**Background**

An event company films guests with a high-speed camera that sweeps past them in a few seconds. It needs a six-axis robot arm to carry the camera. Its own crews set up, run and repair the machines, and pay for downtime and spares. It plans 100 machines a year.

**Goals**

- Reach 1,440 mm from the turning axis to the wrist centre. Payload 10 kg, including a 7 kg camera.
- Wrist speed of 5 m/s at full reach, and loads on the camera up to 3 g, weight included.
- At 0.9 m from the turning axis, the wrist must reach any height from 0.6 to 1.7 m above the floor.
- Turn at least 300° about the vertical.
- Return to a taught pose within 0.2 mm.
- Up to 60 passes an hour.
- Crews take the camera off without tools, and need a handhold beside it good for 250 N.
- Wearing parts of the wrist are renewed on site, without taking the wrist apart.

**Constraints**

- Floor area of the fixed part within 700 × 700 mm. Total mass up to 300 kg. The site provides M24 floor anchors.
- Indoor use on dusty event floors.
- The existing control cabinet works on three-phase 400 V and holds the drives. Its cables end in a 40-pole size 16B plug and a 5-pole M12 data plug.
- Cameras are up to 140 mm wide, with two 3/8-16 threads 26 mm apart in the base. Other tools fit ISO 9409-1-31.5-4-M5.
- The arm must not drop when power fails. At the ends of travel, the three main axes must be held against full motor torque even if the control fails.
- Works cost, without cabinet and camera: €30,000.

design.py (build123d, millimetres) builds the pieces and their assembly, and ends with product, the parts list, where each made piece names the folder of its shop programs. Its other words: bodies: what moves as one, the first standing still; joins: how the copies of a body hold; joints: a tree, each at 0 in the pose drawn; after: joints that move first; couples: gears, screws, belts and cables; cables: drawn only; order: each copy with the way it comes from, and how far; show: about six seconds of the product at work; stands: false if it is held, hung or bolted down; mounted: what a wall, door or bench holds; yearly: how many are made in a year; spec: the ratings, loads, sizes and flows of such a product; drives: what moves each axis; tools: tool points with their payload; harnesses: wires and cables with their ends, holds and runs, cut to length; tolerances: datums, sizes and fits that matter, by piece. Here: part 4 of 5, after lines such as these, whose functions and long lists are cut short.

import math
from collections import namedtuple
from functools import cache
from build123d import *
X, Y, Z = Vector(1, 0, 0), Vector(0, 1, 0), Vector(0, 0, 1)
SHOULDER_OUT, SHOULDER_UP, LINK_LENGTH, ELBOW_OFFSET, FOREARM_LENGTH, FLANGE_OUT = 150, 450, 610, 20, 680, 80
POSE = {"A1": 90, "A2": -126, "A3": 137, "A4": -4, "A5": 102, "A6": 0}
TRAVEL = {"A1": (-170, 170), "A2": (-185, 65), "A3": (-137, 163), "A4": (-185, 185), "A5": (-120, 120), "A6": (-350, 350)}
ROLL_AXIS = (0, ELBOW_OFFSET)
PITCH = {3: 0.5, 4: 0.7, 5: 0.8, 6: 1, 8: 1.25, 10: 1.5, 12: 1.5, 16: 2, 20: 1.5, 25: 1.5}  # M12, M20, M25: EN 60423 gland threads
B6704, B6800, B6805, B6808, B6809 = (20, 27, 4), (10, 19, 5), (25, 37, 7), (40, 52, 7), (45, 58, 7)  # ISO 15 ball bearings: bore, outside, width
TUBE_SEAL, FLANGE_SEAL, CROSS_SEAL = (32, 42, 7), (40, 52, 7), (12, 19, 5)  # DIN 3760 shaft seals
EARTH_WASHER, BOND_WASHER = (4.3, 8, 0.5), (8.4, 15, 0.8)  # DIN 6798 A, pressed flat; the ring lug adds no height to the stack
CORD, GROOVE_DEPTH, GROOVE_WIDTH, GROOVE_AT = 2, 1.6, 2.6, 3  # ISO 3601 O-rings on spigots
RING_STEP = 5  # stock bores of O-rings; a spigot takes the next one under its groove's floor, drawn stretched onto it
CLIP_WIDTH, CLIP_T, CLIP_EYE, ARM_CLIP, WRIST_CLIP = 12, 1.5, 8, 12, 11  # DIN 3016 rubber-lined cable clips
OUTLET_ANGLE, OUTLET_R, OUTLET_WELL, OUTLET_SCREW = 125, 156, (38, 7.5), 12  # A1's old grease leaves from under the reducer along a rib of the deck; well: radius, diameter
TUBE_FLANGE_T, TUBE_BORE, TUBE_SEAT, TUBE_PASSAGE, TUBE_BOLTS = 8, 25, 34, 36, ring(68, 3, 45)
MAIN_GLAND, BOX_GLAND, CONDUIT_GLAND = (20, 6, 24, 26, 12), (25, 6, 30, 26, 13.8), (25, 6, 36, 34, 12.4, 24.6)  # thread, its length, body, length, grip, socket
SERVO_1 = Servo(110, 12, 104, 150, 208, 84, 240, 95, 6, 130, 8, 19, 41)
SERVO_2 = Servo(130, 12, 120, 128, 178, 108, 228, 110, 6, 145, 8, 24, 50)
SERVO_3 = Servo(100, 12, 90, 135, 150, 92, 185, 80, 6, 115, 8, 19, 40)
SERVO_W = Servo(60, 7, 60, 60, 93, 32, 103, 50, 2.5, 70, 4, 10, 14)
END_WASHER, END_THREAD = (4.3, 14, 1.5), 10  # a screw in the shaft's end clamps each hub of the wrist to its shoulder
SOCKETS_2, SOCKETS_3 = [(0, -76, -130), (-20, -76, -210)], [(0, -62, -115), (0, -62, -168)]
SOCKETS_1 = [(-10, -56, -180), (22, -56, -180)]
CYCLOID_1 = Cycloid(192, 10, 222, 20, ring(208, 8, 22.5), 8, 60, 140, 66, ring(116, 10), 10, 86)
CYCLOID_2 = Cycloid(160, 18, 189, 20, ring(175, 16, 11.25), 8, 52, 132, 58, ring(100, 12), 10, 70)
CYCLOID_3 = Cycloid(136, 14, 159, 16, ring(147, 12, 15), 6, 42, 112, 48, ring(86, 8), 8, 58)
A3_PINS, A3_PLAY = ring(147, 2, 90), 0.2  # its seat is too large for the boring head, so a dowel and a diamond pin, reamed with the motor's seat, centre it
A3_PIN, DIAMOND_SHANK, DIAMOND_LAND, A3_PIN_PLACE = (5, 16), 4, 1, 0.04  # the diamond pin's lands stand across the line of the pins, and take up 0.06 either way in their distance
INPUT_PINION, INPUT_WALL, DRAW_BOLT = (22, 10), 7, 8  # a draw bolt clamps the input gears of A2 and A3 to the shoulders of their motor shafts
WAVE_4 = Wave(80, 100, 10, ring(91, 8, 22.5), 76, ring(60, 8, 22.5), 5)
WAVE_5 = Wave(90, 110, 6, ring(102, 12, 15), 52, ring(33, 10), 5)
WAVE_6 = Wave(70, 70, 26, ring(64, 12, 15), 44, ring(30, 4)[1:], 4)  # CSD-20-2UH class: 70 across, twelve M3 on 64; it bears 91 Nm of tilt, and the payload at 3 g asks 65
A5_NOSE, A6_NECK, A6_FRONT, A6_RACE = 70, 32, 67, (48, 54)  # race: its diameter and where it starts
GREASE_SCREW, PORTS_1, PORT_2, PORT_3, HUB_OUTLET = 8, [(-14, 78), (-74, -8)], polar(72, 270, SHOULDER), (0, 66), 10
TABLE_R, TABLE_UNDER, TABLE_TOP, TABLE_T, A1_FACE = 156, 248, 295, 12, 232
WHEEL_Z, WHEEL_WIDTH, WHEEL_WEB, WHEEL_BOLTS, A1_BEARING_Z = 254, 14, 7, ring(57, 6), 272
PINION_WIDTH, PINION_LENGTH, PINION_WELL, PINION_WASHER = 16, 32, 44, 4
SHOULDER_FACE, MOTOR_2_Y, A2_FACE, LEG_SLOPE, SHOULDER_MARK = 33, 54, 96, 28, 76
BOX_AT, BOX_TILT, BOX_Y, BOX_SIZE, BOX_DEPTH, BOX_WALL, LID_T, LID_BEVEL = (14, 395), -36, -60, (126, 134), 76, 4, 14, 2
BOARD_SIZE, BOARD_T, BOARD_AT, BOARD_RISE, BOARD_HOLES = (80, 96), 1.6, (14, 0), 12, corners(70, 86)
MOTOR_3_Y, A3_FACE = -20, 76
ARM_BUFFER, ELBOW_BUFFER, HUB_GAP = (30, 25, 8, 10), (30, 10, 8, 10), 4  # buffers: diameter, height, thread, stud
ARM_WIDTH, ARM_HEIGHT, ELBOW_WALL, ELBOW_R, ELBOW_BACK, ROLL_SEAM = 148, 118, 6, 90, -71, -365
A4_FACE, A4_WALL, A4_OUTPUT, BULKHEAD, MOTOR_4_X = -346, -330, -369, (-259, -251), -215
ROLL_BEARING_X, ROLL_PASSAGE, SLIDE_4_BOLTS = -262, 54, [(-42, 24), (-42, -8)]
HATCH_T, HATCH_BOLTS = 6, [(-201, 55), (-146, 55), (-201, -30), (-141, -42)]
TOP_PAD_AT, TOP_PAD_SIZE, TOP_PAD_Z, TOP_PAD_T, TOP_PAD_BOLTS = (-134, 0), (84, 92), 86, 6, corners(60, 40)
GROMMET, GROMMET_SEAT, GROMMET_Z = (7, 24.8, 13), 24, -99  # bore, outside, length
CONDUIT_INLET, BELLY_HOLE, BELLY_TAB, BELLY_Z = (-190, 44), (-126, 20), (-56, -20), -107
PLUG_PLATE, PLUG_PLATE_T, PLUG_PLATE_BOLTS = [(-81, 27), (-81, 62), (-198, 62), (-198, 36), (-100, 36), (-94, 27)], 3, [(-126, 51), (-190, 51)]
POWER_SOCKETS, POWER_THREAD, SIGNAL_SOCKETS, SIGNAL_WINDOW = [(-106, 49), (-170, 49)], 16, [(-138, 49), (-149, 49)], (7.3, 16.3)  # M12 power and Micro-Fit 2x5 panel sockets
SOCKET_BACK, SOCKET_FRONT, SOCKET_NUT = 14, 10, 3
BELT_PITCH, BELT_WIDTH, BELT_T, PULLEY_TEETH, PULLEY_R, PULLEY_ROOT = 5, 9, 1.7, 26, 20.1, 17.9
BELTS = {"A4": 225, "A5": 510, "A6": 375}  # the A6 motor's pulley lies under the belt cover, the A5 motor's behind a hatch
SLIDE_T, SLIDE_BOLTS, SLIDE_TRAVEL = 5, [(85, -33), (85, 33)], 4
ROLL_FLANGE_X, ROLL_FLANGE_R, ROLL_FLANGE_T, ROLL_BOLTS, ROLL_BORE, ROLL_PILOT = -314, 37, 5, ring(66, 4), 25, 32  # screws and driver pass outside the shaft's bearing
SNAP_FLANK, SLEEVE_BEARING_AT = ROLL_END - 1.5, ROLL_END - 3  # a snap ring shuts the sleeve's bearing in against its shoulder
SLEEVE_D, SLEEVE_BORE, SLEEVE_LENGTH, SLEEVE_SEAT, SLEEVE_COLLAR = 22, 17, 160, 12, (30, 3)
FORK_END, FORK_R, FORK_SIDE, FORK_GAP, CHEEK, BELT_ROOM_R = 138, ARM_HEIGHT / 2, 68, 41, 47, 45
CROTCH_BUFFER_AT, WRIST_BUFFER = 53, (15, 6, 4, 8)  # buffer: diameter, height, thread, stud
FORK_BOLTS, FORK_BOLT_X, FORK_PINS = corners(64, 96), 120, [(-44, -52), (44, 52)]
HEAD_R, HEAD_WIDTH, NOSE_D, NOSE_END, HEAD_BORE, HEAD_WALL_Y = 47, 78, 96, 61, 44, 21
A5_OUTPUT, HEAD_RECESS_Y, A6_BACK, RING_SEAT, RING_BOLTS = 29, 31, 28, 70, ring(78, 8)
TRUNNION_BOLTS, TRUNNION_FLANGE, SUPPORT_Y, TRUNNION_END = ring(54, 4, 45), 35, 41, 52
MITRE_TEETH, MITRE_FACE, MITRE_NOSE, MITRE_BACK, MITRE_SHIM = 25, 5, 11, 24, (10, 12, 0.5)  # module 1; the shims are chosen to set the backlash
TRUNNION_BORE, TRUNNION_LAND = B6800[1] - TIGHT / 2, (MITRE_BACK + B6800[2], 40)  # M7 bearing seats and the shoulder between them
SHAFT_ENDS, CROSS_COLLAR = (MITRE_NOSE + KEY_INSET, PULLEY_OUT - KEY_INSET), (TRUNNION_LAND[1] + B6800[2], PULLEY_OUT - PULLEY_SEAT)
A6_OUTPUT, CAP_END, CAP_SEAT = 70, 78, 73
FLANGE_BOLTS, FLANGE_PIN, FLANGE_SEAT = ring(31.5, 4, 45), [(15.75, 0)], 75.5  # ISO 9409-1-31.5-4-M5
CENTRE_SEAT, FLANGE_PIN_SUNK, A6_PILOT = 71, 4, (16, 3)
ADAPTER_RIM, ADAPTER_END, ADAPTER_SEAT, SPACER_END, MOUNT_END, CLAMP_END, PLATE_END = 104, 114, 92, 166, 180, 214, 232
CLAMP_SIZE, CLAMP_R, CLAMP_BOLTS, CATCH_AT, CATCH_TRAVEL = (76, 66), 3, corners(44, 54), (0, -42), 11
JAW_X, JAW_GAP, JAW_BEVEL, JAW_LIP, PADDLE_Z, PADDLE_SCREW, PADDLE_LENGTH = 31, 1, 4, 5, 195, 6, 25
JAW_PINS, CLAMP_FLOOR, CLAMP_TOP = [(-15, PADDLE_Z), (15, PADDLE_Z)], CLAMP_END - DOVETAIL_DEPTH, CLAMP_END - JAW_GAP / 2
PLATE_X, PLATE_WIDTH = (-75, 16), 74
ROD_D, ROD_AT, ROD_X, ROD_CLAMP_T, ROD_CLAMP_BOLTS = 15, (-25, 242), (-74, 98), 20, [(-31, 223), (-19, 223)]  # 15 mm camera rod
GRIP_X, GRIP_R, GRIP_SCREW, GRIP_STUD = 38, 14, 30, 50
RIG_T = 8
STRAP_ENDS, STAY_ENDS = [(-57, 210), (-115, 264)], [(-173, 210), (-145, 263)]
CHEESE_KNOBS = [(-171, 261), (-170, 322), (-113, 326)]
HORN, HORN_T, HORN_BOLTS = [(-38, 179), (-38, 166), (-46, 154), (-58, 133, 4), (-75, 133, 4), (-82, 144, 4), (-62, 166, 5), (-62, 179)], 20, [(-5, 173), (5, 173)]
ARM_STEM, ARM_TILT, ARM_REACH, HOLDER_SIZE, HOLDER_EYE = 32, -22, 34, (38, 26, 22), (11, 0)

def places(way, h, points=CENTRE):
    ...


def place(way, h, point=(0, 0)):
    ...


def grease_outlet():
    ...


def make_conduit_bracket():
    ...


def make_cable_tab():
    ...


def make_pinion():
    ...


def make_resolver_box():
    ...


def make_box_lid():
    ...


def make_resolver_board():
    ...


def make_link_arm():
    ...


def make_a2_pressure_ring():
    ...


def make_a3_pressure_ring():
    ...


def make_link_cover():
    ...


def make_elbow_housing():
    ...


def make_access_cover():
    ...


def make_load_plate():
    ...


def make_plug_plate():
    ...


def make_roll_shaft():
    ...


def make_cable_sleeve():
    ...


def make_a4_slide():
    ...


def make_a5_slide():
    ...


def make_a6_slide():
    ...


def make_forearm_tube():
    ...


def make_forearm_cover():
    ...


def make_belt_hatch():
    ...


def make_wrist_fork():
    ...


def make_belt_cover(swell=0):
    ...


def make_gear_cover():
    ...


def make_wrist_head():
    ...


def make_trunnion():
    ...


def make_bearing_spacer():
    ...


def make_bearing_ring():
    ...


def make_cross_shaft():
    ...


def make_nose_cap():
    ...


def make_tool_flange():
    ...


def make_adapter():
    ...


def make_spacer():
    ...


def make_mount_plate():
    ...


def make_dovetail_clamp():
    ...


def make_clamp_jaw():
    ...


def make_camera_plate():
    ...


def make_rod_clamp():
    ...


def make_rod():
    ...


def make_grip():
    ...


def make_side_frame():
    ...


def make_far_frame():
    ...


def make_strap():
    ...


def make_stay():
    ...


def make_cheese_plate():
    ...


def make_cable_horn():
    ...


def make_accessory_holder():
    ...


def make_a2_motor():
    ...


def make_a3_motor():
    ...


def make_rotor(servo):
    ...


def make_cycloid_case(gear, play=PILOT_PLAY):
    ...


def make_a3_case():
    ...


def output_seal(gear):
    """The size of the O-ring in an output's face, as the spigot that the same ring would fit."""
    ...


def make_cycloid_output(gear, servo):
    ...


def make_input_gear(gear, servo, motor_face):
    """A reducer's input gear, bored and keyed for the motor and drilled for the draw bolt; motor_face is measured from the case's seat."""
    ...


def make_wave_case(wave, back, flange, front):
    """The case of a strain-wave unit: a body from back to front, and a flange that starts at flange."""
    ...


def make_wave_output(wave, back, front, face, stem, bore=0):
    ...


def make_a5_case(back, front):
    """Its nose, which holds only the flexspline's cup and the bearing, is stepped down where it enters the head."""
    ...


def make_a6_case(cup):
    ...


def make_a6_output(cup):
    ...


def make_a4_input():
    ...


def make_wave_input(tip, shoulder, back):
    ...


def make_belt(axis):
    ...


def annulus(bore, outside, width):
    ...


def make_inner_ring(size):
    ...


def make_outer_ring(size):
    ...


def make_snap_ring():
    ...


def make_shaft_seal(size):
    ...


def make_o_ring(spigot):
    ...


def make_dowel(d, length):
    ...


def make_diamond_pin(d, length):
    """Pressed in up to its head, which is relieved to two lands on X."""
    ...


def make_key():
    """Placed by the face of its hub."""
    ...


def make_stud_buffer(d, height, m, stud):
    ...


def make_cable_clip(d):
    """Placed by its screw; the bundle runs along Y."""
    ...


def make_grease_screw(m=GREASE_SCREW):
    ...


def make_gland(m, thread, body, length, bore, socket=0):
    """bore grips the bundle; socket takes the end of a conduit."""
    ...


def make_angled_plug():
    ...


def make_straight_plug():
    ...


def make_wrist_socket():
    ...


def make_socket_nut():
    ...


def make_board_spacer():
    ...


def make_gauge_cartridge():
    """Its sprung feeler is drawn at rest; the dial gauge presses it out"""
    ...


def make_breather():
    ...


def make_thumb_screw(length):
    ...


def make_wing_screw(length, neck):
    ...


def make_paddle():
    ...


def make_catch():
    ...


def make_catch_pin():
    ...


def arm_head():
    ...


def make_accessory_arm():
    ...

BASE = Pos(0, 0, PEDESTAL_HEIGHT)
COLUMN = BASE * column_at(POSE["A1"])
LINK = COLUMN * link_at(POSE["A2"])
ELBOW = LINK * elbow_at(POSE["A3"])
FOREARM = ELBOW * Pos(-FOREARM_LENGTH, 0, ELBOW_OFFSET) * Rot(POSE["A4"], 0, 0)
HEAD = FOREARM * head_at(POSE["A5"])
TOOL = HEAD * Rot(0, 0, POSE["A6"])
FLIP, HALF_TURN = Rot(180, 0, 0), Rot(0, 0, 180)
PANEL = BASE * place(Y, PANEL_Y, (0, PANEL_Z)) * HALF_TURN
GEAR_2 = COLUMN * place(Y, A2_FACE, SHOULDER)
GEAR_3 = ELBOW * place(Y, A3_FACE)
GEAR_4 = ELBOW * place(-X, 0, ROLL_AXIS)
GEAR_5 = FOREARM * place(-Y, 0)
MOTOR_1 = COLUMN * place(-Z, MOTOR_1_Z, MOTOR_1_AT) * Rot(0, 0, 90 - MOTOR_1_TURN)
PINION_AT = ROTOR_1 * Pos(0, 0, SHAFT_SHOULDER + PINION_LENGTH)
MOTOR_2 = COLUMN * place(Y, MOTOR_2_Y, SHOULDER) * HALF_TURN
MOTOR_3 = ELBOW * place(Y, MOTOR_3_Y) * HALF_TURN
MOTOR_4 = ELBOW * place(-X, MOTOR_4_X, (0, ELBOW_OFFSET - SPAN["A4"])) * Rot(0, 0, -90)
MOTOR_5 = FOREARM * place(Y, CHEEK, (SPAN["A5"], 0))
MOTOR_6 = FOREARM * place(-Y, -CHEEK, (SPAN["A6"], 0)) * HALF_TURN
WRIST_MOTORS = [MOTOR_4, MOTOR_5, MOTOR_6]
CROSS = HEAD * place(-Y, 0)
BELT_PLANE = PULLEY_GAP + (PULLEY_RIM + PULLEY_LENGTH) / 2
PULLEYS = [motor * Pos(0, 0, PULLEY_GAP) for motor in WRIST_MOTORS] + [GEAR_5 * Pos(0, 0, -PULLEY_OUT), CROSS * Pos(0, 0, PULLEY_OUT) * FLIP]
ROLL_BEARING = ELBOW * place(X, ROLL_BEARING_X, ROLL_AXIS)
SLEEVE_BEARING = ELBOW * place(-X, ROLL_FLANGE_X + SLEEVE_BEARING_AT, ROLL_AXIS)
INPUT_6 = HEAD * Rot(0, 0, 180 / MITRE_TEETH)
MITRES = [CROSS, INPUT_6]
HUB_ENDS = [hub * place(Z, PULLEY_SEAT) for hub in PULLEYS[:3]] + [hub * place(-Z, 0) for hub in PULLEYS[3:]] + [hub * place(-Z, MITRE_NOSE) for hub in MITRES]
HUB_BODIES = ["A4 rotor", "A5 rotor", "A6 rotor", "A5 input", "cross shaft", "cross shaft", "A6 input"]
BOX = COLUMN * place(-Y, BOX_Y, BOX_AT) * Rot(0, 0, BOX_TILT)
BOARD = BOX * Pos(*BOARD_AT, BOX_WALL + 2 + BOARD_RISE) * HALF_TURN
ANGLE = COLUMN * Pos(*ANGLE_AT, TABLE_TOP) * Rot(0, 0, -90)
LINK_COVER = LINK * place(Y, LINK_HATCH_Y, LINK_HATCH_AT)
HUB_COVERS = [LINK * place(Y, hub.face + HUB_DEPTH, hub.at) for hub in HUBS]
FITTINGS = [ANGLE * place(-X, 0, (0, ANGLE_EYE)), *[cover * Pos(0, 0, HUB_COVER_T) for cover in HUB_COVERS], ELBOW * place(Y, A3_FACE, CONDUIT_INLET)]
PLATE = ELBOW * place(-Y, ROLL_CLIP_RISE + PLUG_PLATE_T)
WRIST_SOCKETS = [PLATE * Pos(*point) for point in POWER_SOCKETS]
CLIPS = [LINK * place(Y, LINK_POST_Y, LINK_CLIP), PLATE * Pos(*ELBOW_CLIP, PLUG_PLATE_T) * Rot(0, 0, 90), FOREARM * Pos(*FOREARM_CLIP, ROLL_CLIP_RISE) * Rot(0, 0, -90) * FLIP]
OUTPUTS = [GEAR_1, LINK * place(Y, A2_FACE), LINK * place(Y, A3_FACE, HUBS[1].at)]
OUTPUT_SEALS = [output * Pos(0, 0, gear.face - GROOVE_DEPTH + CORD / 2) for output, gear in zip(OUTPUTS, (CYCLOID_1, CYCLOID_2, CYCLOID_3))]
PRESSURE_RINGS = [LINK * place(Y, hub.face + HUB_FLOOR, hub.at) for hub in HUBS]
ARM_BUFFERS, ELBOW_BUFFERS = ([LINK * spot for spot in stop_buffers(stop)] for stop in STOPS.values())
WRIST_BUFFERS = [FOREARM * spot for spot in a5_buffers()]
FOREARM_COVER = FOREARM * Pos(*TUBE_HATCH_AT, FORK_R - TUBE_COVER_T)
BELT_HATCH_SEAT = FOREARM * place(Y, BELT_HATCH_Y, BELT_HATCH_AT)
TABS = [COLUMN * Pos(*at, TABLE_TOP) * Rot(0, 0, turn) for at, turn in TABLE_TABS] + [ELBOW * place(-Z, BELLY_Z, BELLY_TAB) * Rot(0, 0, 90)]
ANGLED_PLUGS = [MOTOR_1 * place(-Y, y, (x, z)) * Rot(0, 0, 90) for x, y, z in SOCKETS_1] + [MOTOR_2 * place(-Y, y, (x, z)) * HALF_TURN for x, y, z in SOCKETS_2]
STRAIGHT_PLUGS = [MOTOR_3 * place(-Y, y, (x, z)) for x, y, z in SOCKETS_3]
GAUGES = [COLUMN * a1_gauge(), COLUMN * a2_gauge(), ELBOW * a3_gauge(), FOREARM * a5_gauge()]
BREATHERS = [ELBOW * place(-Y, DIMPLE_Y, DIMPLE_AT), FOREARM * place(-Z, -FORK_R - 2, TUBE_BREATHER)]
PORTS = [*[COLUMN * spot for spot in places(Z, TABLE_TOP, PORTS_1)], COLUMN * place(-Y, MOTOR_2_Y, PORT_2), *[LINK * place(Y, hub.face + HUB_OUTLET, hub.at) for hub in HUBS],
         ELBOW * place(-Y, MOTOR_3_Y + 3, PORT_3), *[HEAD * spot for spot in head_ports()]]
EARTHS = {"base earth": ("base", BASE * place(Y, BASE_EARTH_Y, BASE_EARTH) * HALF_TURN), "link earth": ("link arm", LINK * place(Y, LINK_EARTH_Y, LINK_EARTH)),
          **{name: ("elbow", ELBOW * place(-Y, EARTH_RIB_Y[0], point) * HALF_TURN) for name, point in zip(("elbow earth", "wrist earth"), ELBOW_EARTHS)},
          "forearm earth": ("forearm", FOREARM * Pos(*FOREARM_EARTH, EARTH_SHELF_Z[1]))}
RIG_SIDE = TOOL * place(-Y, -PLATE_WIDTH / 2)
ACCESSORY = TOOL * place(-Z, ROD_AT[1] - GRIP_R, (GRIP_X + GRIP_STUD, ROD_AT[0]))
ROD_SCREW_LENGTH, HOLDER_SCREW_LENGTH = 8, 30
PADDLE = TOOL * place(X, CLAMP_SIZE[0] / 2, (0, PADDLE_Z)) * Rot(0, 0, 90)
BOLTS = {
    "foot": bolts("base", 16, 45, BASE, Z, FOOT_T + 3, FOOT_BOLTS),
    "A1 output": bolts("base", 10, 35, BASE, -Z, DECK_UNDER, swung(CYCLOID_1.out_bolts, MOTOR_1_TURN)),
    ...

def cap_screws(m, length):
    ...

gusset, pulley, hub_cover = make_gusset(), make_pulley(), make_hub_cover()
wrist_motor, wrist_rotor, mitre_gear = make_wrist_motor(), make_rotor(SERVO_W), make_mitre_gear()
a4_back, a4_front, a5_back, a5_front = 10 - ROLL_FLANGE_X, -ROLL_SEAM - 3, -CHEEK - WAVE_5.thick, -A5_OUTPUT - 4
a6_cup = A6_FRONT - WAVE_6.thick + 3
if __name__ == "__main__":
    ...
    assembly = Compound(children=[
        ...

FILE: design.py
        PINION_AT * FLIP * make_pinion(),  # Pinion-1
        PINION_AT * annulus(8.4, 23, PINION_WASHER),  # Pinion washer-1
        GEAR_2 * make_cycloid_case(CYCLOID_2),  # A2 reducer case-1
        OUTPUTS[1] * make_cycloid_output(CYCLOID_2, SERVO_2),  # A2 reducer output-1
        OUTPUT_SEALS[1] * make_o_ring(output_seal(CYCLOID_2)),  # A2 output O-ring-1
        GEAR_2 * HALF_TURN * make_input_gear(CYCLOID_2, SERVO_2, MOTOR_2_Y - A2_FACE),  # A2 reducer input-1
        GEAR_2 * Pos(0, 0, -GROOVE_AT) * make_o_ring(CYCLOID_2.spigot),  # A2 reducer O-ring-1
        MOTOR_2 * make_a2_motor(),  # A2 motor-1
        MOTOR_2 * make_rotor(SERVO_2),  # A2 rotor-1
        MOTOR_2 * Pos(0, 0, GROOVE_AT) * make_o_ring(SERVO_2.spigot),  # A2 motor O-ring-1
        *[spot * make_angled_plug() for spot in ANGLED_PLUGS],  # Angled plug
        BOX * make_resolver_box(),  # Resolver box-1
        *[BOARD * spot * make_board_spacer() for spot in places(Z, -BOARD_RISE, BOARD_HOLES)],  # Board spacer
        BOARD * make_resolver_board(),  # Resolver board-1
        BOX * Pos(0, 0, BOX_DEPTH) * make_box_lid(),  # Box lid-1
        ANGLE * make_conduit_bracket(),  # Conduit bracket-1
        *[spot * make_cable_tab() for spot in TABS],  # Cable tab
        *[spot * make_gland(*CONDUIT_GLAND) for spot in FITTINGS],  # Conduit gland
        LINK * make_link_arm(),  # Link arm-1
        PRESSURE_RINGS[0] * make_a2_pressure_ring(),  # A2 pressure ring-1
        PRESSURE_RINGS[1] * make_a3_pressure_ring(),  # A3 pressure ring-1
        *[spot * make_stud_buffer(*ARM_BUFFER) for spot in ARM_BUFFERS],  # Arm buffer
        *[spot * make_stud_buffer(*ELBOW_BUFFER) for spot in ELBOW_BUFFERS],  # Elbow buffer
        CLIPS[0] * make_cable_clip(ARM_CLIP),  # Arm clip-1
        LINK_COVER * make_link_cover(),  # Link cover-1
        *[spot * annulus(*EARTH_WASHER) for _, spot in EARTHS.values()],  # Earth washer
        *[spot * hub_cover for spot in HUB_COVERS],  # Hub cover
        GEAR_3 * make_a3_case(),  # A3 reducer case-1
        GEAR_3 * place(Z, -A3_PIN[1] / 2, A3_PINS[1]) * make_dowel(*A3_PIN),  # Reducer dowel-1
        GEAR_3 * place(Z, -A3_PIN[1] / 2, A3_PINS[0]) * make_diamond_pin(*A3_PIN),  # Diamond pin-1
        OUTPUTS[2] * make_cycloid_output(CYCLOID_3, SERVO_3),  # A3 reducer output-1
        OUTPUT_SEALS[2] * make_o_ring(output_seal(CYCLOID_3)),  # A3 output O-ring-1
        GEAR_3 * HALF_TURN * make_input_gear(CYCLOID_3, SERVO_3, MOTOR_3_Y - A3_FACE),  # A3 reducer input-1
        GEAR_3 * Pos(0, 0, -GROOVE_AT) * make_o_ring(CYCLOID_3.spigot),  # A3 reducer O-ring-1
        ELBOW * make_elbow_housing(),  # Elbow housing-1
        MOTOR_3 * make_a3_motor(),  # A3 motor-1
        MOTOR_3 * make_rotor(SERVO_3),  # A3 rotor-1
        MOTOR_3 * Pos(0, 0, GROOVE_AT) * make_o_ring(SERVO_3.spigot),  # A3 motor O-ring-1
        *[spot * make_straight_plug() for spot in STRAIGHT_PLUGS],  # Straight plug
        *[spot * make_grease_screw() for spot in PORTS],  # Grease screw
        ELBOW * Pos(*BELLY_HOLE, GROMMET_Z) * annulus(*GROMMET),  # Grommet-1
        ELBOW * place(-Y, HATCH_T - ARM_WIDTH / 2) * make_access_cover(),  # Access cover-1
        ELBOW * Pos(*TOP_PAD_AT, TOP_PAD_Z) * make_load_plate(),  # Load plate-1
        PLATE * make_plug_plate(),  # Plug plate-1
        *[spot * make_wrist_socket() for spot in WRIST_SOCKETS],  # Wrist socket
        *[spot * Pos(0, 0, PLUG_PLATE_T) * make_socket_nut() for spot in WRIST_SOCKETS],  # Lock nut
        *[spot * make_gauge_cartridge() for spot in GAUGES],  # Gauge cartridge
        *[spot * make_breather() for spot in BREATHERS],  # Breather
        *[ELBOW * spot * make_grease_screw() for spot in places(X, ELBOW_BACK, SLIDE_4_BOLTS)],  # Blanking screw
        GEAR_4 * make_wave_case(WAVE_4, a4_back, -A4_FACE, a4_front),  # A4 reducer case-1
        FOREARM * place(-X, FOREARM_LENGTH) * make_wave_output(WAVE_4, a4_back, a4_front, -A4_OUTPUT, 17, ROLL_BORE),  # A4 reducer output-1
        GEAR_4 * make_a4_input(),  # A4 reducer input-1
        ELBOW * place(X, ROLL_FLANGE_X, ROLL_AXIS) * make_roll_shaft(),  # Roll shaft-1
        ROLL_BEARING * make_inner_ring(B6809),  # Bearing 6809 inner-1
        ROLL_BEARING * make_outer_ring(B6809),  # Bearing 6809 outer-1
        SLEEVE_BEARING * make_inner_ring(B6704),  # Bearing 6704 inner-1
        SLEEVE_BEARING * make_outer_ring(B6704),  # Bearing 6704 outer-1
        ELBOW * place(-X, ROLL_FLANGE_X + SNAP_FLANK, ROLL_AXIS) * make_snap_ring(),  # Snap ring-1
        ELBOW * place(X, MOTOR_4_X - SLIDE_T) * make_a4_slide(),  # A4 slide-1
        *[spot * wrist_motor for spot in WRIST_MOTORS],  # Wrist motor
        *[spot * wrist_rotor for spot in WRIST_MOTORS],  # Wrist rotor
        *[spot * pulley for spot in PULLEYS],  # Pulley
        *[end * make_key() for end in HUB_ENDS[3:]],  # Key
        *[end * annulus(*END_WASHER) for end in HUB_ENDS],  # End washer
        MOTOR_4 * Pos(0, 0, BELT_PLANE) * make_belt("A4"),  # A4 belt-1
        MOTOR_5 * Pos(0, 0, BELT_PLANE) * HALF_TURN * make_belt("A5"),  # A5 belt-1
        MOTOR_6 * Pos(0, 0, BELT_PLANE) * make_belt("A6"),  # A6 belt-1
        *[spot * make_cable_clip(WRIST_CLIP) for spot in CLIPS[1:]],  # Wrist clip
        FOREARM * make_forearm_tube(),  # Forearm tube-1
        FOREARM_COVER * make_forearm_cover(),  # Forearm cover-1
        BELT_HATCH_SEAT * make_belt_hatch(),  # Belt hatch-1
        FOREARM * place(X, FOREARM_LENGTH + A4_OUTPUT - SLEEVE_SEAT) * make_cable_sleeve(),  # Cable sleeve-1
        FOREARM * make_wrist_fork(),  # Wrist fork-1
        *[spot * make_stud_buffer(*WRIST_BUFFER) for spot in WRIST_BUFFERS],  # Wrist buffer
        *[FOREARM * spot * make_dowel(5, 16) for spot in places(X, FORK_END - 8, FORK_PINS)],  # Fork dowel
        FOREARM * place(-Y, CHEEK + SLIDE_T) * make_a5_slide(),  # A5 slide-1
        FOREARM * place(-Y, -CHEEK) * make_a6_slide(),  # A6 slide-1
        FOREARM * place(-Y, -FORK_SIDE) * make_belt_cover(),  # Belt cover-1
        FOREARM * place(Y, FORK_SIDE) * make_gear_cover(),  # Gear cover-1
        GEAR_5 * make_a5_case(a5_back, a5_front),  # A5 reducer case-1
        CROSS * make_wave_output(WAVE_5, a5_back, a5_front, -A5_OUTPUT, 6.2),  # A5 reducer output-1
        GEAR_5 * make_wave_input(-SHAFT_ENDS[1], -CROSS_COLLAR[1], a5_back),  # A5 reducer input-1
        GEAR_5 * make_bearing_ring(),  # Bearing ring-1
        CROSS * Pos(0, 0, SUPPORT_Y) * make_inner_ring(B6805),  # Bearing 6805 inner-1
        CROSS * Pos(0, 0, SUPPORT_Y) * make_outer_ring(B6805),  # Bearing 6805 outer-1
        HEAD * make_wrist_head(),  # Wrist head-1
        CROSS * make_trunnion(),  # Trunnion-1

        *[CROSS * Pos(0, 0, z) * make_inner_ring(B6800) for z in (MITRE_BACK, TRUNNION_LAND[1])],  # Bearing 6800 inner
        *[CROSS * Pos(0, 0, z) * make_outer_ring(B6800) for z in (MITRE_BACK, TRUNNION_LAND[1])],  # Bearing 6800 outer
        CROSS * make_bearing_spacer(),  # Bearing spacer-1
        CROSS * Pos(0, 0, TRUNNION_END - CROSS_SEAL[2]) * make_shaft_seal(CROSS_SEAL),  # Cross shaft seal-1
        CROSS * Pos(0, 0, HEAD_RECESS_Y - GROOVE_AT) * make_o_ring(HEAD_BORE),  # Trunnion O-ring-1
        CROSS * make_cross_shaft(),  # Cross shaft-1
        *[spot * mitre_gear for spot in MITRES],  # Mitre gear
        *[spot * Pos(0, 0, MITRE_BACK - MITRE_SHIM[2]) * annulus(*MITRE_SHIM) for spot in MITRES],  # Mitre shim
        HEAD * make_a6_case(a6_cup),  # A6 reducer case-1
        HEAD * Pos(0, 0, NOSE_END - GROOVE_AT) * make_o_ring(WAVE_6.body),  # A6 reducer O-ring-1
        TOOL * make_a6_output(a6_cup),  # A6 reducer output-1
        INPUT_6 * make_wave_input(SHAFT_ENDS[0], MITRE_BACK, a6_cup),  # A6 reducer input-1
        HEAD * make_nose_cap(),  # Nose cap-1
        HEAD * Pos(0, 0, CAP_END - FLANGE_SEAL[2]) * make_shaft_seal(FLANGE_SEAL),  # Flange seal-1
        TOOL * make_tool_flange(),  # Tool flange-1
        TOOL * place(Z, A6_OUTPUT - FLANGE_PIN_SUNK, FLANGE_PIN[0]) * make_dowel(5, 18),  # Flange dowel-1
        TOOL * make_adapter(),  # Adapter-1
        TOOL * make_spacer(),  # Spacer-1
        TOOL * make_mount_plate(),  # Mount plate-1
        TOOL * make_dovetail_clamp(),  # Dovetail clamp-1
        TOOL * make_clamp_jaw(),  # Clamp jaw-1
        *[TOOL * spot * make_dowel(5, 16) for spot in places(X, JAW_X - JAW_GAP - 9, JAW_PINS)],  # Jaw dowel
        PADDLE * make_paddle(),  # Clamp paddle-1
        TOOL * Pos(*CATCH_AT, MOUNT_END) * make_catch(),  # Safety catch-1
        TOOL * Pos(*CATCH_AT, MOUNT_END) * make_catch_pin(),  # Catch pin-1
        TOOL * make_camera_plate(),  # Camera plate-1
        TOOL * place(-Y, HORN_T / 2) * make_cable_horn(),  # Cable horn-1
        TOOL * place(X, PLATE_X[1]) * make_rod_clamp(),  # Rod clamp-1
        TOOL * place(X, 0, ROD_AT) * make_rod(),  # Rod-1
        TOOL * place(X, GRIP_X, ROD_AT) * make_grip(),  # Grip-1
        TOOL * Pos(GRIP_X + GRIP_SCREW, ROD_AT[0], ROD_AT[1] + ROD_D / 2 + ROD_SCREW_LENGTH) * make_wing_screw(ROD_SCREW_LENGTH, 1),  # Grip screw-1
        ACCESSORY * make_accessory_arm(),  # Accessory arm-1
        ACCESSORY * arm_head() * Pos(-HOLDER_EYE[0], 0, 0) * make_accessory_holder(),  # Accessory holder-1
        ACCESSORY * arm_head() * Pos(0, 0, HOLDER_SIZE[2]) * make_wing_screw(HOLDER_SCREW_LENGTH, 8),  # Holder screw-1
        RIG_SIDE * make_side_frame(),  # Side frame-1
        TOOL * place(-Y, PLATE_WIDTH / 2 + RIG_T) * make_far_frame(),  # Far frame-1
        RIG_SIDE * Pos(0, 0, RIG_T) * make_strap(),  # Strap-1
        RIG_SIDE * Pos(0, 0, RIG_T) * make_stay(),  # Stay-1
        RIG_SIDE * make_cheese_plate(),  # Cheese plate-1
        RIG_SIDE * Pos(*STRAP_ENDS[1], 2 * RIG_T) * make_thumb_screw(2 * RIG_T),  # Thumb screw-1
        *[RIG_SIDE * spot * make_thumb_screw(RIG_T) for spot in places(Z, RIG_T, CHEESE_KNOBS)],  # Short thumb screw
        *cap_screws(3, 8),  # Screw M3x8
        *cap_screws(3, 12),  # Screw M3x12
        *cap_screws(4, 8),  # Screw M4x8
        *cap_screws(4, 10),  # Screw M4x10
        *cap_screws(4, 12),  # Screw M4x12
        *cap_screws(4, 16),  # Screw M4x16
        *cap_screws(4, 20),  # Screw M4x20
        *cap_screws(4, 30),  # Screw M4x30
        *cap_screws(5, 10),  # Screw M5x10
        *cap_screws(5, 12),  # Screw M5x12
        *cap_screws(5, 16),  # Screw M5x16
        *cap_screws(5, 20),  # Screw M5x20
        *cap_screws(5, 25),  # Screw M5x25
        *cap_screws(5, 70),  # Screw M5x70
        *cap_screws(6, 8),  # Screw M6x8
        *cap_screws(6, 12),  # Screw M6x12
        *cap_screws(6, 16),  # Screw M6x16
        *cap_screws(6, 30),  # Screw M6x30
        *cap_screws(8, 12),  # Screw M8x12
        *cap_screws(8, 20),  # Screw M8x20
        *cap_screws(8, 25),  # Screw M8x25
        *cap_screws(8, 35),  # Screw M8x35
        *cap_screws(8, 40),  # Screw M8x40
        *cap_screws(8, 90),  # Screw M8x90
        *cap_screws(10, 35),  # Screw M10x35
        *cap_screws(16, 45),  # Screw M16x45
    ])


# ================================================================ the product
BLACK, GREY, ANODISED, MOTOR_BLACK = "#1d1d1f paint", "#2b2b2d paint", "#222225 anodised", "#101012 paint"
S235, S355, C45, ALLOY, IRON = "mild steel S235", "structural steel S355", "steel C45", "alloy steel 42CrMo4", "ductile iron"
A356, AL6061, ACETAL = "aluminium A356", "aluminium 6061-T6", "acetal (POM)"
MADE = [
    (S235, GREY, ["Floor plate", "Post", "Gusset", "Top plate"]),
    (S235, BLACK, ["Band", "Connector panel", "Gland bracket", "Conduit bracket", "Cable tab"]),
    (S235, "zinc steel", ["A4 slide", "A5 slide", "A6 slide", "Plug plate"]),
    (S355, "zinc steel", ["Stop pin"]),
    (IRON, BLACK, ["Base", "Column"]),
    (A356, BLACK, ["Resolver box", "Link arm", "Elbow housing", "Forearm tube", "Wrist fork", "Wrist head"]),
    (AL6061, BLACK, ["Box lid", "Hub cover", "Link cover", "Access cover", "Forearm cover", "Belt hatch", "Load plate", "Nose cap", "Cable dome"]),
    (AL6061, "aluminium", ["Pulley", "Roll shaft", "Cable tube", "Bearing ring", "Dovetail clamp", "Clamp jaw"]),
    (AL6061, ANODISED, ["Adapter", "Spacer", "Mount plate", "Camera plate", "Cable horn", "Rod clamp", "Rod", "Grip", "Side frame", "Far frame", "Strap", "Stay", "Cheese plate"]),
    (AL6061, "#141c24 anodised", ["Accessory holder"]),
    (ALLOY, "steel", ["Pinion", "Wheel", "Cross shaft", "Tool flange"]),
    (C45, "steel", ["Trunnion", "Bearing spacer", "A2 pressure ring", "A3 pressure ring"]),
    ("PA12", BLACK, ["Belt cover", "Gear cover"]),
    (ACETAL, "white plastic", ["Cable sleeve"]),
    ("FR4", "green plastic", ["Resolver board"]),
]


def at(frame, x=0, y=0, z=0):
    return [round(v, 3) for v in (frame * Pos(x, y, z)).position]


def toward(frame, way=Z):
    return [round(v, 6) for v in (frame * Pos(way)).position - frame.position]


def threads(spots, m, depth, male=False, pitch=None):
    return [{"male": male, "d": m, "pitch": pitch or PITCH[m], "from": at(spot), "to": at(spot, z=-depth)} for spot in spots]


def stud(m, length):
    return threads([Location()], m, length, True)


def socket_threads(sockets, m):
    return threads([place(-Y, y - 8, (x, z)) for x, y, z in sockets], m, 8, True, 1)


def bought(name, grams, finish="steel", material="steel", tapped_holes=()):
    return {"bought": name, "grams": grams, "finish": finish, "material": material, "threads": list(tapped_holes)}


def copies(name, *numbers):
    return [f"{name}-{n}" for n in numbers]


def first(*names):
    return [f"{name}-1" for name in names]


def screws(joint):
    """The names of one joint's cap screws."""
    size, before = BOLTS[joint][1:3], 0
    for name, group in BOLTS.items():
        if name == joint:
            return copies(f"Screw M{group.m}x{group.length}", *range(before + 1, before + len(group.spots) + 1))
        before += len(group.spots) * (group[1:3] == size)


MOTOR_NAMES = {"A1": "AC servo motor 110 frame 400 V 1.8 kW 5.7 Nm with 24 V brake, resolver and shaft seal",
               "A2": "AC servo motor 130 frame 400 V 2.4 kW 7.7 Nm with 24 V brake, resolver and shaft seal",
               "A3": "AC servo motor 100 frame 400 V 1 kW 3.2 Nm with 24 V brake, resolver and shaft seal",
               "Wrist": "AC servo motor 60 frame 400 V 300 W 0.95 Nm with 24 V brake and resolver"}
REDUCERS = {  # name, grams of case, output and input, the output's threads, the input's threads
    "A1": ("hollow cycloidal reducer RV-50C class 32.54:1 with main bearings and seal", (5600, 8400, 600),
           threads(places(Z, CYCLOID_1.face, CYCLOID_1.out_bolts), 10, 20), threads(places(-Z, A1_FACE - WHEEL_Z, WHEEL_BOLTS), 5, 10)),
    "A2": ("cycloidal reducer RV-100N class 121:1 with main bearings and seal", (4200, 7100, 400), threads(places(Z, CYCLOID_2.face, CYCLOID_2.out_bolts), 10, 20), []),
    "A3": ("cycloidal reducer RV-42N class 105:1 with main bearings and seal", (2200, 3700, 400), threads(places(Z, CYCLOID_3.face, CYCLOID_3.out_bolts), 8, 20), []),
    "A4": ("hollow strain wave reducer size 25, 80:1, with crossed roller bearing and seals", (480, 1300, 200),
           threads(places(Z, -A4_OUTPUT, WAVE_4.out_bolts), 5, 12), threads(places(-Z, -ROLL_FLANGE_X, ROLL_BOLTS), 4, 9)),
    "A5": ("flat strain wave reducer size 25, 100:1, with input shaft, crossed roller bearing and seals", (760, 330, 60),
           threads(places(Z, -A5_OUTPUT, WAVE_5.out_bolts), 5, 12), threads(places(-Z, -SHAFT_ENDS[1]), 4, END_THREAD)),
    "A6": ("flat strain wave reducer size 20, 50:1, with input shaft and crossed roller bearing", (430, 270, 50),
           threads(places(Z, A6_OUTPUT, WAVE_6.out_bolts), 4, 10) + threads(places(Z, A6_OUTPUT - A6_PILOT[1]), 5, 10), threads(places(-Z, SHAFT_ENDS[0]), 4, END_THREAD)),
}
SPIGOTS = {"A1 motor": SERVO_1.spigot, "A2 motor": SERVO_2.spigot, "A3 motor": SERVO_3.spigot, "Cable tube": TUBE_SEAT, "Trunnion": HEAD_BORE,
           "A1 reducer": CYCLOID_1.spigot, "A2 reducer": CYCLOID_2.spigot, "A3 reducer": CYCLOID_3.spigot, "A6 reducer": WAVE_6.body}
RING_BORES = {name: (d - 2 * GROOVE_DEPTH) // RING_STEP * RING_STEP for name, d in SPIGOTS.items()}
RING_BORES |= {f"A{n} output": output_seal(gear) - 2 * GROOVE_DEPTH for n, gear in enumerate((CYCLOID_1, CYCLOID_2, CYCLOID_3), 1)}

pieces = {name: {"folder": name.lower().replace(" ", "_"), "material": material, "finish": finish} for material, finish, names in MADE for name in names}
pieces |= {f"Screw M{group.m}x{group.length}": {"bought": f"ISO4762 M{group.m}x{group.length}"} for group in BOLTS.values()}
for name in ("Screw M16x45", "Screw M8x25", "Screw M5x20"):
    pieces[name]["finish"] = "zinc steel"
for axis, (name, grams, output_threads, input_threads) in REDUCERS.items():
    pieces[f"{axis} reducer case"] = bought(name, grams[0], "blackened steel")
    pieces[f"{axis} reducer output"] = bought(name, grams[1], tapped_holes=output_threads)
    pieces[f"{axis} reducer input"] = bought(name, grams[2], tapped_holes=input_threads)
for axis, grams, sockets in (("A1", (6300, 2200), socket_threads(SOCKETS_1, 20)), ("A2", (8500, 3000), socket_threads(SOCKETS_2, 20)),
                             ("A3", (4100, 1400), socket_threads(SOCKETS_3, 12)), ("Wrist", (1100, 300), [])):
    pieces[f"{axis} motor"] = bought(MOTOR_NAMES[axis], grams[0], MOTOR_BLACK, "aluminium", sockets)
    pieces[f"{axis} rotor"] = bought(MOTOR_NAMES[axis], grams[1])
for axis, servo in (("A1", SERVO_1), ("A2", SERVO_2), ("A3", SERVO_3)):
    pieces[f"{axis} rotor"]["threads"] = threads(places(Z, servo.reach), DRAW_BOLT, 20)
pieces["A6 reducer case"]["threads"] = threads(places(Z, A6_FRONT, WAVE_6.bolts), 3, 7)
pieces["Wrist rotor"]["threads"] = threads(places(Z, SERVO_W.reach), 4, END_THREAD)
pieces |= {f"{name} O-ring": {"bought": f"ORING {d:g}x{CORD}", "material": "rubber NBR", "finish": "black rubber"} for name, d in RING_BORES.items()}
pieces |= {f"Bearing 6800 {part}": {"bought": "BEARING 6800"} for part in ("inner", "outer")}
pieces |= {
    # The 6704, 6805 and 6809 run outside the grease rooms, so they are closed and greased for life
    "Bearing 6704 inner": bought("ball bearing 6704-2Z C3, 20 x 27 x 4", 2),
    "Bearing 6704 outer": bought("ball bearing 6704-2Z C3, 20 x 27 x 4", 4),
    "Bearing 6805 inner": bought("ball bearing 6805-2RS, 25 x 37 x 7", 8),
    "Bearing 6805 outer": bought("ball bearing 6805-2RS, 25 x 37 x 7", 14),
    "Bearing 6808 inner": bought("ball bearing 6808, 40 x 52 x 7", 12),
    "Bearing 6808 outer": bought("ball bearing 6808, 40 x 52 x 7", 21),
    "Bearing 6809 inner": bought("ball bearing 6809-2Z C3, 45 x 58 x 7", 15),
    "Bearing 6809 outer": bought("ball bearing 6809-2Z C3, 45 x 58 x 7", 25),
    "Snap ring": {**bought("snap ring SB 27 for bores", 1.3, "blackened steel", "spring steel"), "flexible": True},
    "Foot dowel": {"bought": "ISO2338 10x30"},
    "Fork dowel": {"bought": "ISO2338 5x16"},
    "Reducer dowel": {"bought": "ISO2338 5x16"},
    "Diamond pin": bought("hardened diamond locating pin, head 5 x 8, shank 4 p6 x 8", 1.5),
    "Jaw dowel": {"bought": "ISO2338 5x16"},
    "Flange dowel": {"bought": "ISO2338 5x18"},
    "Foot washer": {"bought": "ISO7089 M16"},
    "Earth washer": bought("serrated lock washer DIN 6798 A 4.3", 0.2, "zinc steel"),
    "Site earth washer": bought("serrated lock washer DIN 6798 A 8.4", 0.8, "zinc steel"),
    "Key": bought("parallel key DIN 6885 A 3 x 3 x 10", 0.7),
    "End washer": bought("shaft end washer 4.3 x 14 x 1.5", 1.6),
    "Mitre shim": bought("precision shim washer 10 x 12 x 0.5", 0.1),
    "Pinion washer": bought("hardened washer DIN 6340 M8", 11),
    "Tube seal": bought("rotary shaft seal DIN 3760 32 x 42 x 7", 7, "black rubber", "rubber NBR"),
    "Flange seal": bought("rotary shaft seal DIN 3760 40 x 52 x 7", 9, "black rubber", "rubber NBR"),
    "Cross shaft seal": bought("rotary shaft seal 12 x 19 x 5", 2, "black rubber", "rubber NBR"),
    "Stop buffer": bought("buffer sleeve 19.4 x 30 x 20, 90 Shore A", 10, "black rubber", "rubber NBR"),
    "Arm buffer": bought("stop buffer 30 x 25, 90 Shore A, on a steel plate with stud M8 x 10", 35, "black rubber", "rubber NBR", stud(*ARM_BUFFER[2:])),
    "Elbow buffer": bought("polyurethane stop buffer 30 x 10, 95 Shore A, on a steel plate with stud M8 x 10", 22, "black rubber", "rubber PU", stud(*ELBOW_BUFFER[2:])),
    "Wrist buffer": bought("stop buffer 15 x 6, 90 Shore A, on a steel plate with stud M4 x 8", 3, "black rubber", "rubber NBR", stud(*WRIST_BUFFER[2:])),
    "Motor inlet": bought("heavy-duty bulkhead connector size 16B, 40 contacts and earth, 500 V 16 A", 260, "aluminium", "aluminium"),
    "Data inlet": bought("M12 panel connector, 5 contacts", 18, "nickel", "brass", stud(12, 10)),
    "Main gland": bought("cable gland M20", 14, "black plastic", "PA6", stud(20, 6)),
    "Box gland": bought("cable gland M25", 20, "black plastic", "PA6", stud(25, 6)),
    "Grommet": bought(f"slit rubber grommet {GROMMET[0]} x {GROMMET_SEAT}", 7, "black rubber", "rubber NBR"),
    "Wrist socket": bought("M12 power panel socket, M-coded, 5 contacts and earth, 630 V, 6 kV surge", 24, "nickel", "brass", threads(places(Z, SOCKET_FRONT), POWER_THREAD, SOCKET_FRONT, True, 1.5)),
    "Lock nut": bought("flat lock nut M16 x 1.5", 3, "nickel", "brass", threads(places(Z, SOCKET_NUT), POWER_THREAD, SOCKET_NUT, pitch=1.5)),
    "Arm clip": bought(f"rubber-lined cable clip DIN 3016, {ARM_CLIP} x {CLIP_WIDTH}", 7, "zinc steel"),
    "Wrist clip": bought(f"rubber-lined cable clip DIN 3016, {WRIST_CLIP} x {CLIP_WIDTH}", 5, "zinc steel"),
    # Its two halves close round the laid harness, as do those of the conduit; their seams are not drawn
    "Conduit gland": bought("split swivel conduit gland M25 with cable grip, for corrugated conduit 18", 30, "black plastic", "PA6", stud(25, 6)),
    "Angled plug": bought("angled M23 servo plug", 95, "nickel", "zinc", threads(places(-Z, 0), 20, 9, pitch=1)),
    "Straight plug": bought("round M17 servo plug, short", 12, "black plastic", "PA6", threads(places(-Z, 0), 12, 9, pitch=1)),
    "Board spacer": bought("hexagon spacer M3 x 12, male-female", 2, "brass", "brass", stud(3, 5) + threads(places(Z, BOARD_RISE), 3, 8)),
    "Grease screw": bought("sealing screw M8 x 8 with collar, hexagon socket and thread sealant", 5, "blackened steel", "steel", stud(GREASE_SCREW, GREASE_SCREW)),
    "Drain screw": bought("sealing screw DIN 908 M12 x 1.5 with thread sealant", 14, "blackened steel", "steel", stud(OUTLET_SCREW, OUTLET_SCREW)),
    "Blanking screw": bought("blanking screw M8 x 8 with collar and hexagon socket", 5, "blackened steel", "steel", stud(GREASE_SCREW, GREASE_SCREW)),
    "Gauge cartridge": bought("mastering gauge cartridge M6 with feeler and cap", 9, tapped_holes=stud(6, 8)),
    "Breather": bought("breather plug M6", 5, tapped_holes=stud(6, 5)),
    "Mitre gear": bought("hardened mitre bevel gear, module 1, 25 teeth, bore 10 with keyway", 26),
    "Clamp paddle": bought("paddle wing screw M6 x 25 with nylon locking patch", 26, "aluminium", "steel", stud(PADDLE_SCREW, PADDLE_LENGTH)),
    "Grip screw": bought("wing screw M5 x 8", 12, "#17384a paint", "steel", stud(5, ROD_SCREW_LENGTH)),
    "Holder screw": bought("wing screw M5 x 30", 18, ANODISED, "steel", stud(5, HOLDER_SCREW_LENGTH)),
    "Thumb screw": bought("knurled thumb screw M5 x 16", 30, "stainless steel", "stainless steel", stud(5, 2 * RIG_T)),
    "Short thumb screw": bought("knurled thumb screw M5 x 8", 29, "stainless steel", "stainless steel", stud(5, RIG_T)),
    # The catch stops the camera plate one way and the near side frame the other; with the pin pressed in, the rig slides out over it
    "Safety catch": bought("spring plunger M6", 18, "blackened steel", "steel", stud(6, 10)),
    "Catch pin": bought("spring plunger M6", 10, "blackened steel"),
    "Accessory arm": bought("small jointed camera accessory arm", 60, "stainless steel", "steel", stud(5, 5) + threads([arm_head()], 5, 11)),
    **{f"{axis} belt": bought(f"toothed belt HTD {length}-5M-{BELT_WIDTH}", round(length / 28), "black rubber", "rubber CR") for axis, length in BELTS.items()},
}

bodies = {
    "base": first("Floor plate", "Post", "Top plate", "Base", "A1 reducer output"),
    "column": first("Column", "A1 reducer case", "A1 reducer O-ring", "Bearing 6808 outer", "Tube seal", "A1 motor", "A1 motor O-ring", "A2 reducer case", "A2 reducer O-ring", "A2 motor",
                    "A2 motor O-ring", "Resolver box", "Resolver board", "Box lid", "Box gland", "Cable dome", "Conduit bracket", "Conduit gland")
    + ["Main gland-2"] + copies("Angled plug", 1, 2, 3, 4) + copies("Board spacer", 1, 2, 3, 4)
    + copies("Cable tab", 1, 2) + copies("Grease screw", 1, 2, 3) + copies("Gauge cartridge", 1, 2),
    "link arm": first("Link arm", "Link cover", "A2 reducer output", "A3 reducer output", "A2 output O-ring", "A3 output O-ring", "A2 pressure ring", "A3 pressure ring", "Arm clip")
    + copies("Hub cover", 1, 2) + copies("Conduit gland", 2, 3) + copies("Arm buffer", 1, 2) + copies("Elbow buffer", 1, 2) + copies("Grease screw", 4, 5),
    "elbow": first("Elbow housing", "A3 reducer case", "A3 reducer O-ring", "A3 motor", "A3 motor O-ring", "Access cover", "Load plate", "Grommet", "Breather", "A4 reducer case",
                   "Bearing 6809 outer", "A4 slide", "Wrist motor", "A4 belt", "Wrist clip", "Plug plate")
    + ["Cable tab-3", "Conduit gland-4", "Gauge cartridge-3", "Grease screw-6"] + copies("Straight plug", 1, 2) + copies("Blanking screw", 1, 2)
    + copies("Wrist socket", 1, 2) + copies("Lock nut", 1, 2) + first("Reducer dowel", "Diamond pin"),
    "forearm": first("Forearm tube", "Forearm cover", "Wrist fork", "A4 reducer output", "Cable sleeve", "A5 slide", "A6 slide", "A5 belt", "A6 belt", "A5 reducer case", "Bearing ring",
                     "Bearing 6805 outer", "Bearing 6704 inner", "Belt cover", "Gear cover", "Belt hatch")
    + ["Wrist clip-2", "Breather-2", "Gauge cartridge-4"] + copies("Wrist motor", 2, 3) + copies("Wrist buffer", 1, 2) + copies("Fork dowel", 1, 2),
    "head": first("Wrist head", "A5 reducer output", "Trunnion", "Trunnion O-ring", "Cross shaft seal", "Bearing 6805 inner", "A6 reducer case", "A6 reducer O-ring", "Nose cap", "Flange seal")
    + copies("Bearing 6800 outer", 1, 2) + copies("Grease screw", 7, 8),
    "tool": first("Tool flange", "A6 reducer output", "Flange dowel", "Adapter", "Spacer", "Mount plate", "Dovetail clamp", "Clamp jaw", "Clamp paddle", "Safety catch", "Catch pin",
                  "Camera plate", "Cable horn", "Rod clamp", "Rod", "Grip", "Grip screw", "Accessory arm", "Accessory holder", "Holder screw", "Side frame", "Far frame", "Strap", "Stay",
                  "Cheese plate", "Thumb screw") + copies("Jaw dowel", 1, 2) + copies("Short thumb screw", 1, 2, 3),
    "A1 input": first("A1 reducer input", "Wheel", "Bearing 6808 inner"),
    "A1 rotor": first("A1 rotor", "Pinion", "Pinion washer"),
    "A2 rotor": first("A2 rotor", "A2 reducer input"),
    "A3 rotor": first("A3 rotor", "A3 reducer input"),
    "A4 input": first("A4 reducer input", "Roll shaft", "Bearing 6809 inner", "Bearing 6704 outer", "Snap ring"),
    "A4 rotor": ["Wrist rotor-1", "Pulley-1"],
    "A5 input": ["A5 reducer input-1", "Pulley-4", "Key-1"],
    "A5 rotor": ["Wrist rotor-2", "Pulley-2"],
    "A6 input": ["A6 reducer input-1", "Mitre gear-2", "Mitre shim-2", "Key-4"],
    "cross shaft": first("Cross shaft", "Mitre gear", "Mitre shim", "Bearing spacer") + ["Pulley-5"] + copies("Key", 2, 3) + copies("Bearing 6800 inner", 1, 2),
    "A6 rotor": ["Wrist rotor-3", "Pulley-3"],
}
for n, body in enumerate(HUB_BODIES, 1):
    bodies[body].append(f"End washer-{n}")
for n, (body, _) in enumerate(EARTHS.values(), 1):
    bodies[body].append(f"Earth washer-{n}")
for joint, group in BOLTS.items():
    bodies[group.body] += screws(joint)


def hinge(name, on, moves, frame, way=Z):
    limits = {"range": [end - POSE[name] for end in TRAVEL[name]]} if name in TRAVEL else {}
    return {"name": name, "type": "hinge", "on": on, "moves": moves, "at": at(frame), "axis": toward(frame, way), **limits}


def reduction(axis, follower, ratio):
    return {"follows": follower, "drive": axis, "ratio": ratio, "between": first(f"{axis} reducer input", f"{axis} reducer output"), "unit": True}


def put(names, frame=None, way=Z, travel=60):
    """A step of assembly: what is put, and the side of frame that it comes from."""
    step = {"put": [names] if isinstance(names, str) else names}
    return step if frame is None else {**step, "from": toward(frame, way), "travel": travel}


def fasten(joint, travel=None):
    return put(screws(joint), BOLTS[joint].spots[0], Z, travel or BOLTS[joint].length + 10)


def fasten_in_turn(joint):
    return [put(screw, spot, Z, BOLTS[joint].length + 10) for screw, spot in zip(screws(joint), BOLTS[joint].spots)]


def aside(name, *steps):
    return {"group": name, "steps": list(steps)}


def reducer(axis):
    return first(f"{axis} reducer case", f"{axis} reducer output", f"{axis} reducer input")


def bearing(size, n=1):
    return [f"Bearing {size} inner-{n}", f"Bearing {size} outer-{n}"]


def o_ring(unit):
    return {"put": [f"{unit} O-ring-1"], "in_place": "opened"}


def clamp_hub(n):
    return put(f"End washer-{n}", HUB_ENDS[n - 1], Z, 20), fasten(f"hub {n}")


def keyed_hub(n, hub):
    return put(f"Key-{n - 3}", HUB_ENDS[n - 1], Z, 20), put(hub, HUB_ENDS[n - 1], Z, 30), *clamp_hub(n)


def earth(name, travel):
    return put(f"Earth washer-{list(EARTHS).index(name) + 1}", EARTHS[name][1], Z, travel), fasten(name, travel)


def each(name, spots, travel, start=1):
    return [put(f"{name}-{n}", spot, Z, travel) for n, spot in enumerate(spots, start)]


def grease_screws(travel, *numbers):
    return put(copies("Grease screw", *numbers), PORTS[numbers[0] - 1], Z, travel)


def main_gear(axis):
    return aside(f"{axis} gear", put(reducer(axis)[:2]), o_ring(f"{axis} reducer"), o_ring(f"{axis} output"))


def main_drive(axis, motor):
    return aside(f"{axis} drive", put(first(f"{axis} motor", f"{axis} rotor")), o_ring(f"{axis} motor"), put(f"{axis} reducer input-1", motor), fasten(f"{axis} input"))


def wrist_drive(axis, n):
    motor = WRIST_MOTORS[n - 1]
    return aside(f"{axis} drive", put([f"Wrist motor-{n}", f"Wrist rotor-{n}"]), put(f"Pulley-{n}", motor), *clamp_hub(n), put(f"{axis} slide-1", motor), fasten(f"{axis} motor", 110))


order = [
    put("Floor plate-1"), put("Post-1", BASE), put(copies("Gusset", 1, 2, 3, 4), BASE, Z, 400), put("Top plate-1", BASE), put(copies("Foot dowel", 1, 2), BASE),
    # Bearings are pressed onto the centre gear and the roll shaft while these stand on the anvil, so that no force passes through a reducer
    aside("centre gear", put("A1 reducer input-1"), put("Wheel-1", BASE), fasten("wheel"), put(bearing(6808), BASE)),
    aside("A1 gear", put(reducer("A1")[:2]), o_ring("A1 reducer"), o_ring("A1 output"), put("@centre gear", BASE)),
    aside("drum", put("Base-1"), put("Band-1", BASE), fasten("band start"), fasten("band end"), put("Drain screw-1", BASE * grease_outlet())),
    aside("cable tube", put("Cable tube-1"), o_ring("Cable tube")),
    aside("turntable", put("Column-1"), put("@A1 gear", BASE, -Z, 80), fasten("A1 case", 70), put("@drum", BASE, -Z, 100), fasten("A1 output", 190),
          put("@cable tube", BASE, -Z, 310), fasten("cable tube", 170), fasten("deck blanking", 170), put("Tube seal-1", BASE, Z, 300),
          put("Gland bracket-1", BASE, -Z, 160), fasten("lower bracket", 160), put("Main gland-1", BASE, -Z, 120)),
    put("@turntable", BASE), *each("Foot washer", BOLTS["foot"].spots, 60), *fasten_in_turn("foot"),
    put("Stop pin-1", BASE, Z, 160), fasten("stop pin"), put("Stop buffer-1", BASE, Z, 80), put("Site earth washer-1", BASE), fasten("site earth"), *each("Gauge cartridge", GAUGES[:2], 30),
    put(["Cable dome-1", "Conduit bracket-1", *copies("Cable tab", 1, 2)], COLUMN, Z, 300), fasten("dome", 300), fasten("conduit bracket"), fasten("rear tab"), fasten("front tab"),
    put("Main gland-2", COLUMN, Z, 250),
    aside("A1 drive", put(first("A1 motor", "A1 rotor")), o_ring("A1 motor"), put("Pinion-1", MOTOR_1), put("Pinion washer-1", MOTOR_1), fasten("pinion")),
    put("@A1 drive", COLUMN, Z, 340), fasten("A1 motor", 280), grease_screws(300, 1, 2),
    main_gear("A2"), put("@A2 gear", GEAR_2), fasten("A2 case", 70), grease_screws(250, 3),
    main_drive("A2", MOTOR_2), put("@A2 drive", MOTOR_2, -Z, 120), fasten("A2 motor", 260),
    aside("box", put("Resolver box-1"), put("Box gland-1", BOX, -Z)),
    put("@box", BOX), fasten("box", 90), put(copies("Board spacer", 1, 2, 3, 4), BOX, Z, 90), put("Resolver board-1", BOX, Z, 90), fasten("board", 80),
    aside("link", put("Link arm-1"), *each("Arm buffer", ARM_BUFFERS, 30), *each("Elbow buffer", ELBOW_BUFFERS, 30), grease_screws(60, 4, 5)),
    put("@link", LINK, Y, 80), put("A2 pressure ring-1", LINK, Y), fasten("A2 output", 70),
    main_gear("A3"), main_drive("A3", MOTOR_3),
    aside("roll shaft", put("Roll shaft-1"), put(bearing(6809), ELBOW, X), put(bearing(6704), ELBOW, X), put("Snap ring-1", ELBOW, X, 20)),
    aside("A4 gear", put(reducer("A4")), put("@roll shaft", ELBOW, X), fasten("roll shaft", 100)),
    wrist_drive("A4", 1),
    aside("elbow", put("Elbow housing-1"), put(first("Reducer dowel", "Diamond pin"), GEAR_3), put("@A3 gear", GEAR_3, Z, 110), fasten("A3 case", 60),
          put("@A4 gear", ELBOW, -X, 160), fasten("A4 case"),
          {"put": ["A4 belt-1"], "path": [toward(ELBOW, 110 * X), toward(ELBOW, 8 * Z), toward(ELBOW, -110 * Y)]},
          {"put": ["@A4 drive"], "path": [toward(ELBOW, 30 * X), toward(ELBOW, 24 * Z), toward(ELBOW, -130 * Y)]},
          fasten("A4 slide"), put(copies("Blanking screw", 1, 2), ELBOW, X, 20),
          grease_screws(80, 6), put("@A3 drive", MOTOR_3, -Z, 140), fasten("A3 motor", 200),
          put("Load plate-1", ELBOW), fasten("load plate"), put("Cable tab-3", ELBOW, -Z), fasten("belly tab"), fasten("blanking"),
          put("Breather-1", BREATHERS[0]), put("Gauge cartridge-3", GAUGES[2], Z, 30)),
    put("@elbow", LINK, -Y, 80), put("A3 pressure ring-1", LINK, Y), fasten("A3 output", 70),
    put(copies("Hub cover", 1, 2), LINK, Y), fasten("lower hub"), fasten("upper hub"),
    aside("forearm", put("Forearm tube-1"), put("Cable sleeve-1", FOREARM, X), put("Breather-2", BREATHERS[1])),

    put("@forearm", FOREARM, -X, 170), fasten("A4 output", 190),
    *[put(f"Angled plug-{n}", spot, Z, 12) for n, spot in enumerate(ANGLED_PLUGS, 1)], put(copies("Straight plug", 1, 2), STRAIGHT_PLUGS[0]),
    *each("Conduit gland", FITTINGS, 20), put("Grommet-1", ELBOW, -Z, 20), put("Arm clip-1", LINK, Y, 70), fasten("link clip", 70),
    *earth("base earth", 40), *earth("link earth", 70), *earth("elbow earth", 40),
    aside("plug plate", put("Plug plate-1"), put(copies("Wrist socket", 1, 2), PLATE, -Z), put(copies("Lock nut", 1, 2), PLATE)),
    {"put": ["@plug plate"], "path": [toward(ELBOW, -16 * Y), toward(ELBOW, -4 * X - 16 * Z), toward(ELBOW, -100 * Y)]}, fasten("plug plate", 100),
    wrist_drive("A5", 2), wrist_drive("A6", 3),
    aside("fork", put("Wrist fork-1"), put(copies("Fork dowel", 1, 2), FOREARM, X), put("Gauge cartridge-4", GAUGES[3]), *each("Wrist buffer", WRIST_BUFFERS, 30),
          put("@A6 drive", FOREARM, X, 80), fasten("A6 slide", 40), put("@A5 drive", FOREARM, Y, 140), fasten("A5 slide", 40)),
    put("@fork", FOREARM, -X, 130), fasten("fork", 220),
    aside("head", put("Wrist head-1"), *each("Grease screw", PORTS[6:], 20, 7)),
    put("@head", HEAD, Z, 130), put(reducer("A5"), FOREARM, Y), fasten("A5 case", 40), fasten("A5 output", 120),
    aside("trunnion", put("Trunnion-1"), put(bearing(6800, 1), CROSS, -Z), put("Bearing spacer-1", CROSS), put(bearing(6800, 2), CROSS), put(bearing(6805), CROSS),
          put("Cross shaft-1", CROSS), put("Cross shaft seal-1", CROSS), put("Mitre shim-1", CROSS, -Z), *keyed_hub(6, "Mitre gear-1"), o_ring("Trunnion")),
    put("@trunnion", CROSS, Z, 70), fasten("trunnion", 50), put("Bearing ring-1", CROSS), fasten("bearing ring", 40),
    aside("A6 gear", put(reducer("A6")), put("Mitre shim-2", HEAD, -Z), *keyed_hub(7, "Mitre gear-2"), o_ring("A6 reducer"), put("Nose cap-1", HEAD), fasten("A6 case")),
    put("@A6 gear", HEAD, Z, 70), fasten("nose cap"), put("Tool flange-1", TOOL), fasten("flange"), fasten("flange centre"), put("Flange seal-1", HEAD), put("Flange dowel-1", TOOL),
    # The belts go in, and are renewed, through their covers, with the wrist in place
    {"put": first("A5 belt", "A6 belt"), "in_place": "threaded"}, *keyed_hub(4, "Pulley-4"), *keyed_hub(5, "Pulley-5"),
    put("Wrist clip-1", ELBOW, -Y, 100), fasten("elbow clip", 100), put("Wrist clip-2", FOREARM, Z, 80), fasten("forearm clip", 80), *earth("wrist earth", 40), *earth("forearm earth", 40),
    aside("panel", put("Connector panel-1"), put(first("Motor inlet", "Data inlet"), PANEL), fasten("inlet")), put("@panel", PANEL), fasten("panel"),
    put("Box lid-1", BOX), fasten("lid"), put("Link cover-1", LINK_COVER), fasten("link cover"), put("Access cover-1", ELBOW, -Y), fasten("hatch"),
    put("Belt cover-1", FOREARM, -Y), fasten("near cover"), put("Gear cover-1", FOREARM, Y), fasten("far cover"), put("Forearm cover-1", FOREARM), fasten("forearm cover"),
    put("Belt hatch-1", BELT_HATCH_SEAT), fasten("belt hatch"),
    put("Adapter-1", TOOL), fasten("adapter", 40), put("Spacer-1", TOOL), put("Mount plate-1", TOOL), fasten("spacer", 100), put("Cable horn-1", TOOL, -X), fasten("horn"),
    aside("clamp", put("Dovetail clamp-1"), put(copies("Jaw dowel", 1, 2), TOOL, X), put("Clamp jaw-1", TOOL, X)),
    put("@clamp", TOOL), *fasten_in_turn("clamp"), put(first("Safety catch", "Catch pin"), TOOL),
    aside("grip", put("Grip-1"), put("Accessory arm-1", ACCESSORY), put("Accessory holder-1", TOOL, -Y), put("Holder screw-1", ACCESSORY * arm_head())),
